We sell frames to people who build their own long-range camera quadcopters. We need a bare 7-inch FPV quadcopter frame; the customer adds motors, boards, battery and printed parts.

1. It carries four motors of about 50 g, each giving up to 18 N of thrust, with 177.8 mm propellers turning 25 mm above the motor faces. Neighbouring tips must stay at least 3 mm apart at full thrust.
2. Each motor is held by four M3 screws on a circle of 16 to 19 mm. A shaft clip up to 6 mm across stands out below it.
3. Two circuit boards with M3 holes on a 20 x 20 mm square must fit, up to 15 mm high with their grommets.
4. A battery of up to 0.55 kg is strapped on below with two 10 mm straps. Nothing may dig into it. The finished aircraft then weighs about 1.2 kg.
5. There must be fixings for a printed canopy (80 g with camera, feet 2.5 mm thick, M3 screws), for soft push-on wire guards along the arms, and for a grip on the battery lead at the rear.
6. A motor wire that chafes on an arm must not short through it.
7. A pilot must be able to change a damaged arm with one hand tool, leaving the boards in place.
8. The bare frame fits within 240 x 240 x 40 mm and weighs no more than 150 g.
9. It is used outdoors at 0 to 40 °C, in dust and wet grass.
10. We expect to sell 300 a year. It should cost us no more than €35 to make, hardware included.

**Design reasoning**

## What the propellers and the thrust fix

Motors at the corners of a square need a pitch of more than 177.8 mm. A 260 mm diagonal gives 260/√2 = 183.8 mm, so the tips pass 6.0 mm apart at rest. A 255 mm diagonal would leave 2.5 mm, already under the limit. A stretched X of 184 x 205 mm also fits the 240 mm square, but its arms grow from 130 to 138 mm and no longer stand at 90° to each other. I choose the true X.

The load cases are:

- **Full thrust:** 18 N upward at each pad, 130 mm from the centre.
- **Battery:** 72 N on 1.2 kg is 60 m/s², so the 0.55 kg pack pulls with 33 N.
- **Knocks:** the brief sets no figure, so I report what the frame bears.

## Four arms or one cross

| Layout | For | Against |
|---|---|---|
| One-piece X | no joints | needs a 216.5 mm square of thick sheet, about 46,900 mm²; one broken arm scraps it |
| Four straight arms between plates | simple | only the screws resist a sideways blow |
| Four arms with butting roots between plates | about 19,000 mm² of blanks; arms change singly | more outline to cut |

The third wins on cost and repair. Each root has a gusset on one side, reaching the frame's centreline, and a short heel on the other. Turned over, the same piece fits the next corner, so one part serves all four. The seams are 0.2 mm. After a hard sideways blow closes them, the roots lean on each other.

## The sheet: cost against stiffness

| Sheet | Material cost per frame, assumed prices | Pad rise at 18 N, 6 mm arm | Chafed wire |
|---|---|---|---|
| Carbon-epoxy, 55 GPa | about €27 | 0.3 mm | can short |
| Glass-epoxy, 21 GPa | not yet priced, between the other two | 0.7 mm | insulated |
| Phenolic laminate, 7 GPa | about €3 | 2.2 mm | insulated |

Carbon would take most of the €35 before any cutting or hardware, and it conducts. Phenolic insulates and leaves about €32 for those, but it is too soft and weak. Even with 6 mm arms and a 4 mm battery plate, the tips would pass about 2.5 mm apart at full thrust, and a knock of about 30 N on a pad could crack the frame. Glass-epoxy insulates too and is about three times as stiff and strong, so I choose it, although it costs more than phenolic. This is the design's main trade-off.

The arm is 12 mm wide and 5 mm thick. Beyond the upper plate's end, at 48 mm, 82 mm is free. With a rigid centre, the rise is 18 × 82³/(3 × 21000 × 125) = 1.3 mm. A 6 mm sheet would cut that to 0.7 mm, but the frame would then weigh about 158 g. With 5 mm arms and 3 mm plates, 59,100 mm³ of sheet at 1.85 g/cm³ weighs 109 g and the hardware about 35 g, so 144 g in all.

The pad also tilts inward by 18 × 82²/(2 × 21000 × 125) = 0.023 rad. At 27.5 mm above the arm's middle, each propeller moves 0.6 mm inward, which closes the tip gap by 0.9 mm to about 5.1 mm. The plates flex too and take more of it. Under the ear load of 54 N found below, they bend like 12 mm strips and let the ear rise 54 × 40.8³/(3 × 21000 × 54) = 1.1 mm. That tilts the arm 0.026 rad more and leaves about 4.1 mm. Between root and ear the arm itself bends by 18 × 82 × 40.8/(3 × 21000 × 125) = 0.008 rad, which leaves about 3.8 mm. These sums omit the plates' holes and windows, and the 21 GPa holds only along the weave, so the 3 mm isn't shown yet.

## Carrying the arm's moment into the plates

The arm levers against the upper plate's ear at 48 mm and presses its root, at 7.2 mm, onto the lower plate. The root force is 18 × 82/40.8 = 36 N, and the ear takes 54 N. I take glass-epoxy as breaking at about 300 MPa in bending. Cautious sums at the weakest sections give:

- **Arm, outer screw hole:** 18 × 87 N·mm on a net 9.1 x 5 mm section is 41 MPa.
- **Stack plate ear, outer nut hole:** 54 × 5 N·mm on 7.85 x 3 mm is 23 MPa.
- **Both plates, at the inner screws:** 54 × 26.4 N·mm, shared by net sections of 5.1 x 3 and 11 x 3 mm (36 mm⁴ together, as if the countersink ran right through), is 59 MPa.

Three M3 screws per arm rise from below at 21.6, 31.6 and 43 mm from the centre. The inner four form a 30.5 mm square, another common board pattern. Holes in the arms are 2.9 mm, so the screws wind through with almost no play. Holes in the battery plate are 3.2 mm, so it draws up freely.

Loose nuts on top would need a second tool. Self-clinching nuts pressed into the stack plate don't. Laminate doesn't flow into their undercut, so the holes are 4.15 mm for a 4.2 mm shank. The screw's pull then sets the collar's teeth into the plate.

## Boards above, battery below

Four countersunk M3 x 25 studs stand on the 20 mm square, each locked by a nut. Between that nut and an upper nut flush with the stud's tip there is 17.3 mm. A 20 mm stud would leave 12.3 mm, too little. A 30 mm stud would reach 38.1 mm, about 7 mm higher than the boards need. The arms cover the stud heads, but 3.2 mm holes through arm and battery plate let a 2 mm key reach them.

The battery plate's countersinks are 6.9 mm across, so the heads lie just below its face. A tongue at each end has two windows. They leave 12.3 mm beyond the arm roots for a 10 mm strap, which passes over the 7.2 mm rib between them. Half the pack's pull gives 16.5 × 23 × 7/30 = 89 N·mm in that rib, or 8.2 MPa.

## Posts that share the arm screws

The middle and outer screws are M3 x 20 and stand 7.2 mm above their nuts. That thread carries the standoffs, so they need no fixings of their own. The tall one, 12 mm, takes the canopy screw from above. The short one, 8 mm, is filled by its screw, and a soft wire guard pushes over its knurl.

Motor wires run along the tops of the arms beneath these guards. The battery lead goes to a grip on the stack plate's rear tab, on two screws 12.5 mm apart. These are 10 mm long and rise from below, with their heads 3.3 mm above the tongue, clear of the strap. Plate and nut take 5.4 mm of each, which leaves 4.6 mm for the grip's feet; a 6 mm screw would leave only 0.6 mm. The builder takes off the two nuts, sets the grip over the screws and refits the nuts on top.

## How each piece is made at 300 a year

| Piece | Count | Material | Process | What it asks of the shape |
|---|---|---|---|---|
| Arm | 4 | glass-epoxy laminate, 5 mm | routed | rounded inside corners; four from one sheet, so they clamp equally |
| Stack plate | 1 | glass-epoxy laminate, 3 mm | routed | stud countersinks cut first, then turned over |
| Battery plate | 1 | glass-epoxy laminate, 3 mm | routed | screw countersinks cut first |
| Tall, short standoff | 4 + 4 | aluminium 6061-T6 | turned, knurled, tapped, black anodised | one bar size, 5 mm |

Punching tools wouldn't pay at 300 sets. Outlines and windows have 0.2 mm broken edges for wires and straps.

Bought parts, all M3, are 12 press nuts, 4 countersunk screws of 14 mm and 8 of 20 mm, 4 studs, 10 hexagon nuts, and button screws, 4 of 6 mm and 2 of 10 mm. Screws, studs and hexagon nuts are stainless, since blackened ones can rust in wet grass.

## Building it and changing an arm

1. Fit the studs and their lower nuts to the stack plate while a spanner has room.
2. Press in the twelve nuts, then fit the grip screws.
3. Lay on the arms, two of them turned over, and the battery plate.
4. Hold each arm shut against the stack plate and wind in its screws, with threadlocker.
5. Add the standoffs, upper stud nuts and canopy screws.

To change an arm, the pilot takes off the battery, holds the two standoffs by hand and removes three screws with a 2 mm key. With the neighbouring screws eased, the arm slides out sideways. The boards stay put.

## Check against the brief

| Need | Verdict |
|---|---|
| 1. Thrust | to be tested: 59 MPa by these sums, against about 300 |
| 1. Tip gap, 3 mm | not yet shown: about 3.8 mm, less what holes, windows and weave take. Cut arms and plates with the weave along the arms and measure at 18 N a pad; if it falls short, the 260 mm diagonal must grow |
| 2. Motor fit | met: 3.2 mm slots span both circles; 6.8 mm clip hole |
| 3. Boards, 15 mm | met: 17.3 mm, if the grommets lift the lower board clear of the inner screws' tips, 0.7 mm above the lower nuts |
| 4. Battery | met: 12.3 mm for each strap, heads below the face |
| 5. Canopy, guards, lead grip | canopy met: 3.5 mm of thread beyond its 2.5 mm feet; lead grip met: its feet may be up to 4.6 mm thick; guards to be tried for their hold on the knurl |
| 6. No short through an arm | met: the sheet insulates |
| 7. Arm change | to be tested: one 2 mm key for the frame's screws, if the press nuts don't turn; the motor's screws must take that key too, as ISO 7380 M3 does |
| 8. Size | met: 216.5 x 216.5 x 33.1 mm |
| 8. Mass, 150 g | not yet sure: about 144 g at nominal thickness, but sheet 6% heavier would pass 150 g, so weigh it and order to a maximum thickness; 6 mm arms and a 4 mm battery plate would make it about 165 g |
| 9. Wet and dust | to be tested: glass-epoxy takes up little water and the screws are stainless, but the press nuts are only zinc-plated steel and must become stainless if they rust; 40 °C is far below the epoxy's softening, above 100 °C |
| 10. €35 | not costed; one arm shape and shared screws serve it, but glass-epoxy costs more than phenolic |

**Weak spots.** I don't clear the frame for flight on these sums.

- With 60 g at the pad, an arm rings at √(14300/0.06)/2π, at most about 78 Hz, which may upset the flight controller. A tethered run with its gyro logged must show whether the arms need stiffening.
- By the cautious sums, a knock of about 90 N on a pad could crack the frame. The brief must still say what knock it has to survive.
- Until a screw is in, each press nut is held only by its 0.05 mm fit. That needs a trial too.

An arm that fails in flight can drop the aircraft on someone. I hold back release until the glass-epoxy frame is costed and tested.

design.py (build123d, millimetres) builds the pieces and their assembly, and ends with product, the parts list, where each made piece names the folder of its shop programs. Its other words: bodies: what moves as one, the first standing still; joins: how the copies of a body hold; joints: a tree, each at 0 in the pose drawn; stops: copies that meet at the end of a range; order: each copy with the way it comes from, and how far; show: about six seconds of the product at work; comes_out: pulls right out; part_of: the larger machine; yearly: how many are made in a year; spec: the ratings, loads, sizes and flows of such a product; tools: tool points with their payload.

FILE: design.py

import math

from build123d import *


# ---- Layers: battery plate, arms, stack plate
CARBON_SHEET = "3K twill carbon-epoxy laminate"
LAMINATE = "glass-epoxy laminate"
BATTERY_T = 3
ARM_T = 5
STACK_T = 3
ARM_Z = BATTERY_T
STACK_Z = ARM_Z + ARM_T
DECK_Z = STACK_Z + STACK_T

# ---- The X, and the screws along each of its legs
MOTOR_DIAGONAL = 260
MOTOR_R = MOTOR_DIAGONAL / 2
ARM_ANGLES = (45, 135, 225, 315)
ARM_W = 12
FLANK = ARM_W / math.sqrt(2)  # where an arm's flank, drawn on, crosses the frame's axes
STUD_SQUARE = 20  # 20 x 20 M3 flight-controller pattern
INNER_SQUARE = 30.5  # 30.5 x 30.5 M3 flight-controller pattern
STUD_R = STUD_SQUARE / math.sqrt(2)
INNER_R = INNER_SQUARE / math.sqrt(2)
MIDDLE_R = 31.6
OUTER_R = 43
SCREW_RS = (INNER_R, MIDDLE_R, OUTER_R)
THREAD_D = 3
PITCH = 0.5
ARM_HOLE_D = 2.9
CLEAR_HOLE_D = 3.2  # ISO 273 fine for M3, in both plates, so that they float on the screws and draw up tight
KEY_HOLE_D = 3.2  # through battery plate and arm: a 2 mm key reaches each stud's head in the built frame
SINK_D = 6.9  # takes an ISO 10642 M3 head just under the face
SINK_ANGLE = 90
LEAD_IN = 0.3  # at the mouths of the screw, key and press nut holes
EDGE_BREAK = 0.2  # on the outlines and windows, for the wires and straps

# ---- Motor pad: M3 motor screws on a circle of 16 to 19
MOTOR_CIRCLES = (16, 19)
MOTOR_SLOT_W = 3.2
SHAFT_HOLE_D = 6.8
LOBE_ROOT_W = 10.6
LOBE_TIP_W = 9.5
OUTER_LOBE = 16.5
LOBE_CROWN = 0.7  # the crash guards' tips are convex
LOBE_CROWN_R = 15
INNER_LOBE = 14.4
OUTER_LOBE_R = 2.5
INNER_LOBE_R = 5
CROTCH_R = 4
NECK_R = 8

# ---- Arm root: the screws locate it; in a crash its gusset and heel come up against the neighbouring arms
BODY_Y = 29.7  # front and rear edge of the gussets and of the stack plate
GUSSET_R = 10
ROOT_R = 7.2  # from the centre to the root's end face
ROOT_CORNER_R = 1.5
HEEL_X = 13.5  # front and rear arms butt with a heel
HEEL_R = 2
SEAM = 0.2  # between two roots, each routed to 0.1

# ---- Both plates
WAIST_X = 26.3
EAR_CORNER_R = 3
DIAMOND_SIDE = 14.2
DIAMOND_R = 2.5
RIB_W = 7.2
TRIANGLE_TIP_Y = 14.5
TRIANGLE_BASE_Y = 25.5
TRIANGLE_R = 2
TRIANGLE_POINT_R = 1.5
SIDE_WINDOW_RS = (4, 1.5)

# ---- Stack plate
STACK_EAR_R = 48
STACK_WAIST_R = 14
STACK_WINDOW = (15.5, 21, 10)  # each side window: inner x, outer x, half its length
TAB_W = 22
TAB_Y = 40.3
TAB_R = 3
GRIP_PITCH = 12.5
GRIP_Y = 35.5
PRESS_HOLE_D = 4.15  # laminate doesn't flow into the undercut as sheet metal does, so it grips the shank by 0.05, a strain of 1.2%

# ---- Battery plate
BATTERY_EAR_R = 50.5
BATTERY_WAIST_R = 20
BATTERY_WINDOW = (13.5, 21.5, 13)  # each side window
TONGUE_W = 40
TONGUE_Y = 48.5
TONGUE_R = 3
NOTCH_R = 5
STRAP_WINDOW_Y = 42
STRAP_WINDOW_X = 12.8
STRAP_WINDOW_WIDE_X = 16
STRAP_WINDOW_R = 3

# ---- Standoffs
STANDOFF_ALLOY = "aluminium 6061-T6"
STANDOFF_D = 5  # over a fine diamond knurl, which is drawn plain
TALL_STANDOFF_L = 12
SHORT_STANDOFF_L = 8
STANDOFF_EDGE = 0.25
STANDOFF_SINK_D = 3.5

# ---- Bought hardware, all M3
PRESS_NUT_D = 6.3
PRESS_NUT_H = 1.5
COLLAR_DS = (5.6, 5.0)  # over and between the serrations
COLLAR_H = 0.4  # what stands above the plate
COLLAR_TEETH = 21
COLLAR_BITE = 0.04  # the teeth sink about 0.04 into the plate and key the nut against turning
SHANK_D = 4.2
UNDERCUT_D = 3.9  # under the collar
UNDERCUT_L = 0.4
SHANK_L = 1.4  # from the body's underside: shank code 2
MOUTH_D = 3.4  # the countersink at each end of a nut's thread
NUT_AF = 5.5
NUT_H = 2.4
SUNK_HEAD_D = 6.72
BUTTON_D = 5.7
BUTTON_H = 1.65
BUTTON_RIM = 0.25
BUTTON_FLAT_D = 2.5
BUTTON_DOME_R = 3.3
KEY_AF = 2
KEY_DEPTH = 1.1
TIP_CHAMFER = 0.3
INNER_SCREW_L = 14
ARM_SCREW_L = 20
STUD_L = 25
CANOPY_SCREW_L = 6
GRIP_SCREW_L = 10  # through the plate, a grip's feet of up to 4.6 and the nut

# ---- Heights of the hardware
HEAD_SUNK = (SINK_D - SUNK_HEAD_D) / 2  # a seated head lies this far under the face
STANDOFF_Z = DECK_Z + COLLAR_H + PRESS_NUT_H
CANOPY_GAP = 2.5  # under the heads, for the canopy's feet
CANOPY_SCREW_Z = STANDOFF_Z + TALL_STANDOFF_L + CANOPY_GAP
STACK_NUT_Z = 30
STACK_NUT_TURNS = (0, 35, 25, 45)  # they are run on loosely

ON_BASE = (Align.CENTER, Align.CENTER, Align.MIN)


def turned(x, y, angle):
    """A point turned about the origin."""
    c, s = math.cos(math.radians(angle)), math.sin(math.radians(angle))
    return x * c - y * s, x * s + y * c


def on_legs(*radii):
    """Points at these distances from the centre, on each leg of the X."""
    return [turned(r, 0, angle) for angle in ARM_ANGLES for r in radii]


def upright(points, z):
    """Places for what goes in from above."""
    return [Location((x, y, z)) for x, y in points]


def from_below(points, z=0):
    """Places for screws and holes that go in from below."""
    return [Location((x, y, z), (180, 0, 0)) for x, y in points]


def in_arm(corners, reach=0):
    """Corners given square to the frame, about a point on the arm's axis, in the arm's own coordinates."""
    return [(u + reach, v, r) for x, y, r in corners for u, v in [turned(x, y, -ARM_ANGLES[0])]]


def across_x(corners):
    """Corners mirrored from right to left."""
    return [(-x, y, r) for x, y, r in reversed(corners)]


def across_y(corners):
    """Corners mirrored from rear to front."""
    return [(x, -y, r) for x, y, r in reversed(corners)]


def four_ways(corners):
    """A window in each quarter."""
    return [corners, across_x(corners), across_y(across_x(corners)), across_y(corners)]


def rounded_polygon(corners):
    """A sketch through corners (x, y, radius), anticlockwise."""
    with BuildSketch(mode=Mode.PRIVATE) as shape:
        Polygon(*[(x, y) for x, y, _ in corners], align=None)
        for x, y, r in corners:
            fillet(shape.vertices().sort_by_distance((x, y, 0))[0], r)
    return shape.sketch


def ear(reach):
    """The two corners of a plate's ear, as wide as the arm."""
    return [(*turned(reach, side * ARM_W / 2, ARM_ANGLES[0]), EAR_CORNER_R) for side in (-1, 1)]


def side_windows(inner, outer, half):
    """The trapezoid at each side of a plate's waist."""
    rear = [(outer, half, SIDE_WINDOW_RS[1]), (inner, half - (outer - inner), SIDE_WINDOW_RS[0])]
    right = rear + across_y(rear)
    return [right, across_x(right)]


ARM_HOLES = [(r, 0) for r in SCREW_RS]
ARM_KEY_HOLES = [(STUD_R, 0)]
GRIP_POINTS = [(side * GRIP_PITCH / 2, GRIP_Y) for side in (-1, 1)]
DIAMOND = [(*turned(DIAMOND_SIDE / math.sqrt(2), 0, angle), DIAMOND_R) for angle in range(0, 360, 90)]
TRIANGLE = [
    (RIB_W / 2, TRIANGLE_TIP_Y, TRIANGLE_R),
    (RIB_W / 2 + TRIANGLE_BASE_Y - TRIANGLE_TIP_Y, TRIANGLE_BASE_Y, TRIANGLE_POINT_R),
    (RIB_W / 2, TRIANGLE_BASE_Y, TRIANGLE_R),
]
STRAP_WINDOW = [
    (RIB_W / 2, RIB_W / 2 + FLANK, TRIANGLE_R),  # its inner end follows the arm's flank
    (STRAP_WINDOW_WIDE_X, STRAP_WINDOW_WIDE_X + FLANK, STRAP_WINDOW_R),
    (STRAP_WINDOW_X, STRAP_WINDOW_Y, STRAP_WINDOW_R),
    (RIB_W / 2, STRAP_WINDOW_Y, STRAP_WINDOW_R),
]


def make_arm():
    """Along +x from the frame's centre; two of the four lie turned over. With its three screws out, an arm slides out sideways."""
    butt = SEAM / 2
    root_corner = ROOT_R * math.sqrt(2) - butt
    half_pad = in_arm([
        (FLANK - INNER_LOBE, -INNER_LOBE, NECK_R),
        (LOBE_TIP_W / 2, -INNER_LOBE, INNER_LOBE_R),
        (LOBE_ROOT_W / 2, -LOBE_ROOT_W / 2, CROTCH_R),
        (OUTER_LOBE - LOBE_CROWN, -LOBE_TIP_W / 2, OUTER_LOBE_R),
        (OUTER_LOBE, 0, LOBE_CROWN_R),
        (OUTER_LOBE - LOBE_CROWN, LOBE_TIP_W / 2, OUTER_LOBE_R),
    ], MOTOR_R)
    pad = half_pad + in_arm([(LOBE_ROOT_W / 2, LOBE_ROOT_W / 2, CROTCH_R)], MOTOR_R) + across_y(half_pad)
    root = in_arm([
        (BODY_Y - FLANK, BODY_Y, GUSSET_R),
        (butt, BODY_Y, ROOT_CORNER_R),
        (butt, root_corner, ROOT_CORNER_R),
        (root_corner, butt, ROOT_CORNER_R),
        (HEEL_X, butt, ROOT_CORNER_R),
        (HEEL_X, HEEL_X - FLANK, HEEL_R),
    ])
    small, large = MOTOR_CIRCLES
    with BuildPart() as arm:
        with BuildSketch():
            add(rounded_polygon(root + pad))
            add(rounded_polygon(in_arm(TRIANGLE)), mode=Mode.SUBTRACT)  # flush with the stack plate's window
        extrude(amount=ARM_T)
        chamfer(arm.faces().filter_by(Axis.Z).edges(), EDGE_BREAK)
        with BuildSketch(), Locations((MOTOR_R, 0)):
            Circle(SHAFT_HOLE_D / 2)
            with PolarLocations((small + large) / 4, 4, start_angle=45):
                SlotCenterToCenter((large - small) / 2, MOTOR_SLOT_W)
        extrude(amount=ARM_T, mode=Mode.SUBTRACT)
        with Locations(*upright(ARM_HOLES, ARM_T), *from_below(ARM_HOLES)):
            CounterSinkHole(ARM_HOLE_D / 2, ARM_HOLE_D / 2 + LEAD_IN, counter_sink_angle=SINK_ANGLE)
        with Locations(*upright(ARM_KEY_HOLES, ARM_T), *from_below(ARM_KEY_HOLES)):
            CounterSinkHole(KEY_HOLE_D / 2, KEY_HOLE_D / 2 + LEAD_IN, counter_sink_angle=SINK_ANGLE)
    return arm.part


def make_stack_plate():
    """Carries the press nuts, the studs for the boards and, on its rear tab, the screws for a printed cable grip."""
    quarter = [(WAIST_X, WAIST_X - FLANK, STACK_WAIST_R), *ear(STACK_EAR_R), (BODY_Y - FLANK, BODY_Y, GUSSET_R)]
    tab = [(TAB_W / 2, BODY_Y, TAB_R), (TAB_W / 2, TAB_Y, TAB_R)]
    right = across_y(quarter) + quarter + tab
    with BuildPart() as plate:
        with BuildSketch():
            add(rounded_polygon(right + across_x(right)))
            for window in (DIAMOND, *side_windows(*STACK_WINDOW), *four_ways(TRIANGLE)):
                add(rounded_polygon(window), mode=Mode.SUBTRACT)
        extrude(amount=STACK_T)
        chamfer(plate.faces().filter_by(Axis.Z).edges(), EDGE_BREAK)
        with Locations(*upright(on_legs(*SCREW_RS), STACK_T)):
            CounterSinkHole(PRESS_HOLE_D / 2, PRESS_HOLE_D / 2 + LEAD_IN, counter_sink_angle=SINK_ANGLE)
        with Locations(*upright(GRIP_POINTS, STACK_T), *from_below(GRIP_POINTS)):
            CounterSinkHole(CLEAR_HOLE_D / 2, CLEAR_HOLE_D / 2 + LEAD_IN, counter_sink_angle=SINK_ANGLE)
        with Locations(*from_below(on_legs(STUD_R))):  # the studs' heads lie flush over the arms
            CounterSinkHole(CLEAR_HOLE_D / 2, SINK_D / 2, counter_sink_angle=SINK_ANGLE)
    return plate.part


def make_battery_plate():
    """The pack is strapped under it, by the tongue at each end."""
    quarter = [
        (WAIST_X, WAIST_X - FLANK, BATTERY_WAIST_R),
        *ear(BATTERY_EAR_R),
        (TONGUE_W / 2, TONGUE_W / 2 + FLANK, NOTCH_R),
        (TONGUE_W / 2, TONGUE_Y, TONGUE_R),
    ]
    right = across_y(quarter) + quarter
    with BuildPart() as plate:
        with BuildSketch():
            add(rounded_polygon(right + across_x(right)))
            for window in (DIAMOND, *side_windows(*BATTERY_WINDOW), *four_ways(STRAP_WINDOW)):
                add(rounded_polygon(window), mode=Mode.SUBTRACT)
        extrude(amount=BATTERY_T)
        chamfer(plate.faces().filter_by(Axis.Z).edges(), EDGE_BREAK)
        with Locations(*from_below(on_legs(*SCREW_RS))):  # flush heads can't cut the pack
            CounterSinkHole(CLEAR_HOLE_D / 2, SINK_D / 2, counter_sink_angle=SINK_ANGLE)
        with Locations(*upright(on_legs(STUD_R), BATTERY_T), *from_below(on_legs(STUD_R))):
            CounterSinkHole(KEY_HOLE_D / 2, KEY_HOLE_D / 2 + LEAD_IN, counter_sink_angle=SINK_ANGLE)
    return plate.part


def standoff(length):
    """A round standoff, knurled outside and tapped M3 right through."""
    with BuildPart() as post:
        Cylinder(STANDOFF_D / 2, length, align=ON_BASE)
        chamfer(post.edges().filter_by(GeomType.CIRCLE), STANDOFF_EDGE)
        with Locations(Plane.XY.offset(length), Plane.XY.reverse()):
            CounterSinkHole(THREAD_D / 2, STANDOFF_SINK_D / 2, counter_sink_angle=SINK_ANGLE)
    return post.part


def make_tall_standoff():
    """Carries the canopy."""
    return standoff(TALL_STANDOFF_L)


def make_short_standoff():
    """A post that the outer arm screw fills: a soft printed wire guard is pushed over its knurl, and takes no screw."""
    return standoff(SHORT_STANDOFF_L)


def make_press_nut():
    """S-M3-2; z = 0 is the plate's face. Its screw draws it toward the plate, so the collar's teeth bite harder as it is tightened."""
    r, top, end = SHANK_D / 2, COLLAR_H + PRESS_NUT_H, COLLAR_H - SHANK_L
    with BuildPart() as nut:
        with Locations((0, 0, COLLAR_H)):
            Cylinder(PRESS_NUT_D / 2, PRESS_NUT_H, align=ON_BASE)
        fillet(nut.edges().sort_by(Axis.Z)[-1], TIP_CHAMFER)
        with BuildSketch(Plane.XY.offset(-COLLAR_BITE)):
            Polygon(*[turned(COLLAR_DS[k % 2] / 2, 0, k * 180 / COLLAR_TEETH) for k in range(2 * COLLAR_TEETH)], align=None)
        extrude(amount=COLLAR_BITE + COLLAR_H)
        with BuildSketch(Plane.XZ):
            Polygon((0, 0), (0, end), (r, end), (r, -UNDERCUT_L), (UNDERCUT_D / 2, 0), align=None)
        revolve(axis=Axis.Z)
        with Locations(Plane.XY.offset(top), Plane.XY.offset(end).reverse()):
            CounterSinkHole(THREAD_D / 2, MOUTH_D / 2, counter_sink_angle=SINK_ANGLE)
    return nut.part


def make_nut():
    """ISO 4032 M3."""
    corner = NUT_AF / math.sqrt(3)
    drop = (corner - NUT_AF / 2) * math.tan(math.radians(30))
    with BuildPart() as nut:
        with BuildSketch(Plane.XZ):
            Polygon((THREAD_D / 2, 0), (NUT_AF / 2, 0), (2 * corner - NUT_AF / 2, 2 * drop), (2 * corner - NUT_AF / 2, NUT_H - 2 * drop),
                    (NUT_AF / 2, NUT_H), (THREAD_D / 2, NUT_H), align=None)
        revolve(axis=Axis.Z)
        with BuildSketch():
            RegularPolygon(corner, 6)
        extrude(amount=NUT_H, mode=Mode.INTERSECT)
        with Locations(Plane.XY.offset(NUT_H), Plane.XY.reverse()):
            CounterSinkHole(THREAD_D / 2, MOUTH_D / 2, counter_sink_angle=SINK_ANGLE)
    return nut.part


def make_countersunk_screw(length):
    """ISO 10642 M3."""
    r = THREAD_D / 2
    with BuildPart() as screw:
        with BuildSketch(Plane.XZ):
            Polygon((0, 0), (0, -length), (r - TIP_CHAMFER, -length), (r, TIP_CHAMFER - length), (r, r - SUNK_HEAD_D / 2), (SUNK_HEAD_D / 2, 0), align=None)
        revolve(axis=Axis.Z)
        with BuildSketch():
            RegularPolygon(KEY_AF / 2, 6, major_radius=False)
        extrude(amount=-KEY_DEPTH, mode=Mode.SUBTRACT)
    return screw.part


def make_button_screw(length):
    """ISO 7380 M3."""
    r, rim, crown = THREAD_D / 2, (BUTTON_D / 2, BUTTON_RIM), (BUTTON_FLAT_D / 2, BUTTON_H)
    with BuildPart() as screw:
        with BuildSketch(Plane.XZ):
            with BuildLine():
                Polyline(crown, (0, BUTTON_H), (0, -length), (r - TIP_CHAMFER, -length), (r, TIP_CHAMFER - length), (r, 0), (BUTTON_D / 2, 0), rim)
                RadiusArc(rim, crown, -BUTTON_DOME_R)
            make_face()
        revolve(axis=Axis.Z)
        with BuildSketch(Plane.XY.offset(BUTTON_H)):
            RegularPolygon(KEY_AF / 2, 6, major_radius=False)
        extrude(amount=-KEY_DEPTH, mode=Mode.SUBTRACT)
    return screw.part


if __name__ == "__main__":
    arm, nut, press_nut = make_arm(), make_nut(), make_press_nut()
    tall_standoff, short_standoff = make_tall_standoff(), make_short_standoff()
    inner_screw, arm_screw, stud = (make_countersunk_screw(length) for length in (INNER_SCREW_L, ARM_SCREW_L, STUD_L))
    canopy_screw, grip_screw = (make_button_screw(length) for length in (CANOPY_SCREW_L, GRIP_SCREW_L))
    assembly = Compound(children=[
        Location((0, 0, 0)) * make_battery_plate(),  # Battery plate-1
        Location((0, 0, ARM_Z), (0, 0, ARM_ANGLES[0])) * arm,  # Arm-1
        Location((0, 0, STACK_Z), (180, 0, -ARM_ANGLES[1])) * arm,  # Arm-2
        Location((0, 0, ARM_Z), (0, 0, ARM_ANGLES[2])) * arm,  # Arm-3
        Location((0, 0, STACK_Z), (180, 0, -ARM_ANGLES[3])) * arm,  # Arm-4
        Location((0, 0, STACK_Z)) * make_stack_plate(),  # Stack plate-1
        *[place * press_nut for place in upright(on_legs(*SCREW_RS), DECK_Z)],  # Press nut
        *[place * inner_screw for place in from_below(on_legs(INNER_R), HEAD_SUNK)],  # Inner arm screw
        *[place * arm_screw for place in from_below(on_legs(MIDDLE_R, OUTER_R), HEAD_SUNK)],  # Arm screw
        *[place * stud for place in from_below(on_legs(STUD_R), STACK_Z + HEAD_SUNK)],  # Stack screw
        *[place * nut for place in upright(on_legs(STUD_R), DECK_Z)],  # Base nut
        *[place * Rot(Z=turn) * nut for place, turn in zip(upright(on_legs(STUD_R), STACK_NUT_Z), STACK_NUT_TURNS)],  # Stack nut
        *[place * tall_standoff for place in upright(on_legs(MIDDLE_R), STANDOFF_Z)],  # Tall standoff
        *[place * short_standoff for place in upright(on_legs(OUTER_R), STANDOFF_Z)],  # Short standoff
        *[place * canopy_screw for place in upright(on_legs(MIDDLE_R), CANOPY_SCREW_Z)],  # Canopy screw
        *[place * grip_screw for place in from_below(GRIP_POINTS, STACK_Z)],  # Grip screw
        *[place * nut for place in upright(GRIP_POINTS, DECK_Z)],  # Grip nut
    ])


def copies(name, count):
    return [f"{name}-{k + 1}" for k in range(count)]


def tapped(top, bottom):
    return [{"male": False, "d": THREAD_D, "pitch": PITCH, "from": [0, 0, top], "to": [0, 0, bottom]}]


def degrees_for(travel):
    """How far an M3 thread turns over this travel."""
    return round(travel / PITCH * 360)


CARBON = "#4a4b4f plastic"
UP, DOWN = [0, 0, 1], [0, 0, -1]
NUT_DOWN = degrees_for(DECK_Z + NUT_H - STACK_NUT_Z)  # onto the base nut
NUT_OFF = degrees_for(STACK_Z + HEAD_SUNK + STUD_L - STACK_NUT_Z)  # off the stud's tip
SCREW_DOWN = degrees_for(HEAD_SUNK + ARM_SCREW_L + CANOPY_SCREW_L - CANOPY_SCREW_Z)  # onto the arm screw's tip, if no canopy is under the head
SCREW_OUT = degrees_for(CANOPY_SCREW_L - CANOPY_GAP)  # out of the standoff
STACK_NUTS = [f"stack nut {k + 1}" for k in range(4)]
CANOPY_SCREWS = [f"canopy screw {k + 1}" for k in range(4)]
BOARDS_H = 12  # speed controller and flight controller on their grommets
THRUST = 18  # newtons at each pad, from a 2806 motor on 6S
PACK_KG = 0.55  # 6S, 3500 mAh

product = {
    "name": "7-inch FPV quadcopter frame",
    "yearly": 300,
    "part_of": "7-inch FPV quadcopter",
    "pieces": {
        "Battery plate": {"folder": "battery_plate", "material": LAMINATE, "finish": CARBON},
        "Arm": {"folder": "arm", "material": LAMINATE, "finish": CARBON},
        "Stack plate": {"folder": "stack_plate", "material": LAMINATE, "finish": CARBON},
        "Tall standoff": {"folder": "tall_standoff", "material": STANDOFF_ALLOY, "finish": "black anodised", "threads": tapped(TALL_STANDOFF_L, 0)},
        "Short standoff": {"folder": "short_standoff", "material": STANDOFF_ALLOY, "finish": "black anodised", "threads": tapped(SHORT_STANDOFF_L, 0)},
        # The press nuts are of hardened carbon steel
        "Press nut": {"bought": "self-clinching nut S-M3-2, zinc plated", "material": "steel C45", "finish": "zinc steel", "grams": 0.4, "threads": tapped(COLLAR_H + PRESS_NUT_H, COLLAR_H - SHANK_L)},
        # The screws are of stainless steel A2-70
        "Inner arm screw": {"bought": f"ISO10642 M3x{INNER_SCREW_L}", "finish": "stainless steel 304"},
        "Arm screw": {"bought": f"ISO10642 M3x{ARM_SCREW_L}", "finish": "stainless steel 304"},
        "Stack screw": {"bought": f"ISO10642 M3x{STUD_L}", "finish": "stainless steel 304"},
        "Canopy screw": {"bought": f"ISO7380 M3x{CANOPY_SCREW_L}", "finish": "stainless steel 304"},
        "Grip screw": {"bought": f"ISO7380 M3x{GRIP_SCREW_L}", "finish": "stainless steel 304"},
        "Base nut": {"bought": "ISO4032 M3", "finish": "stainless steel 304"},
        "Stack nut": {"bought": "ISO4032 M3", "finish": "stainless steel 304"},
        "Grip nut": {"bought": "ISO4032 M3", "finish": "stainless steel 304"},
    },
    "bodies": {
        "frame": ["Battery plate-1"],
        **{body: [copy] for body, copy in zip(STACK_NUTS, copies("Stack nut", 4))},
        **{body: [copy] for body, copy in zip(CANOPY_SCREWS, copies("Canopy screw", 4))},
    },
    "joins": [[copy, "Stack plate-1", "press"] for copy in copies("Press nut", 12)],
    # The rotors' axes are those of the four motor pads. The kit has no motors, boards or cables, and so no drives.
    # These fasteners come loosely run on; they are tight only on the builder's grommets and canopy.
    "joints": [
        *[{"name": body, "type": "screw", "on": "frame", "moves": body, "at": [x, y, STACK_NUT_Z], "axis": UP, "pitch": PITCH,
           "range": [NUT_DOWN, NUT_OFF], "comes_out": True} for body, (x, y) in zip(STACK_NUTS, on_legs(STUD_R))],
        *[{"name": body, "type": "screw", "on": "frame", "moves": body, "at": [x, y, CANOPY_SCREW_Z], "axis": UP, "pitch": PITCH,
           "range": [SCREW_DOWN, SCREW_OUT], "comes_out": True} for body, (x, y) in zip(CANOPY_SCREWS, on_legs(MIDDLE_R))],
    ],
    "stops": [
        *[{"joint": joint, "at": NUT_DOWN, "between": pair} for joint, *pair in zip(STACK_NUTS, copies("Stack nut", 4), copies("Base nut", 4))],
        *[{"joint": joint, "at": SCREW_DOWN, "between": pair} for joint, *pair in zip(CANOPY_SCREWS, copies("Canopy screw", 4), copies("Arm screw", 8)[::2])],
    ],
    "tools": [{"on": "Battery plate-1", "at": [0, 0, 0], "payload_kg": PACK_KG}],  # the pack hangs in straps under the whole plate, not at a point
    "order": [
        {"put": ["Stack plate-1"]},
        {"put": copies("Stack screw", 4), "from": DOWN, "travel": 30},
        {"put": copies("Base nut", 4), "from": UP, "travel": 30},  # while a spanner has room
        {"put": copies("Press nut", 12), "from": UP, "travel": 30},
        {"put": copies("Grip screw", 2), "from": DOWN, "travel": 20},
        {"put": copies("Grip nut", 2), "from": UP, "travel": 15},
        *[{"put": [copy], "from": DOWN, "travel": 20} for copy in copies("Arm", 4)],
        {"put": ["Battery plate-1"], "from": DOWN, "travel": 20},
        # Each arm is held shut against the stack plate while its screws are wound through it into their nuts
        {"put": copies("Inner arm screw", 4), "from": DOWN, "travel": 25},
        {"put": copies("Arm screw", 8), "from": DOWN, "travel": 25},
        {"put": copies("Tall standoff", 4), "from": UP, "travel": 25},
        {"put": copies("Short standoff", 4), "from": UP, "travel": 25},
        {"put": copies("Stack nut", 4), "from": UP, "travel": 10},
        {"put": copies("Canopy screw", 4), "from": UP, "travel": 15},
    ],
    "show": [
        {"move": {joint: NUT_OFF for joint in STACK_NUTS} | {joint: SCREW_OUT for joint in CANOPY_SCREWS}, "seconds": 1.5},
        {"move": {joint: degrees_for(DECK_Z + NUT_H + BOARDS_H - STACK_NUT_Z) for joint in STACK_NUTS}, "seconds": 2},
        {"move": {joint: 0 for joint in CANOPY_SCREWS}, "seconds": 1.5},
        {"move": {joint: 0 for joint in STACK_NUTS}, "seconds": 1},
    ],
    "spec": {
        "grams": 145,
        "size": [216.6, 216.6, 33.1],
        "mates": [*[[copy, f"PCD {MOTOR_CIRCLES[1]}"] for copy in copies("Arm", 4)], ["Stack plate-1", f"holes {STUD_SQUARE}"]],
        "loads": [{"on": copy, "newtons": THRUST, "way": UP, "at": [x, y, STACK_Z]} for copy, (x, y) in zip(copies("Arm", 4), on_legs(MOTOR_R))],
    },
}
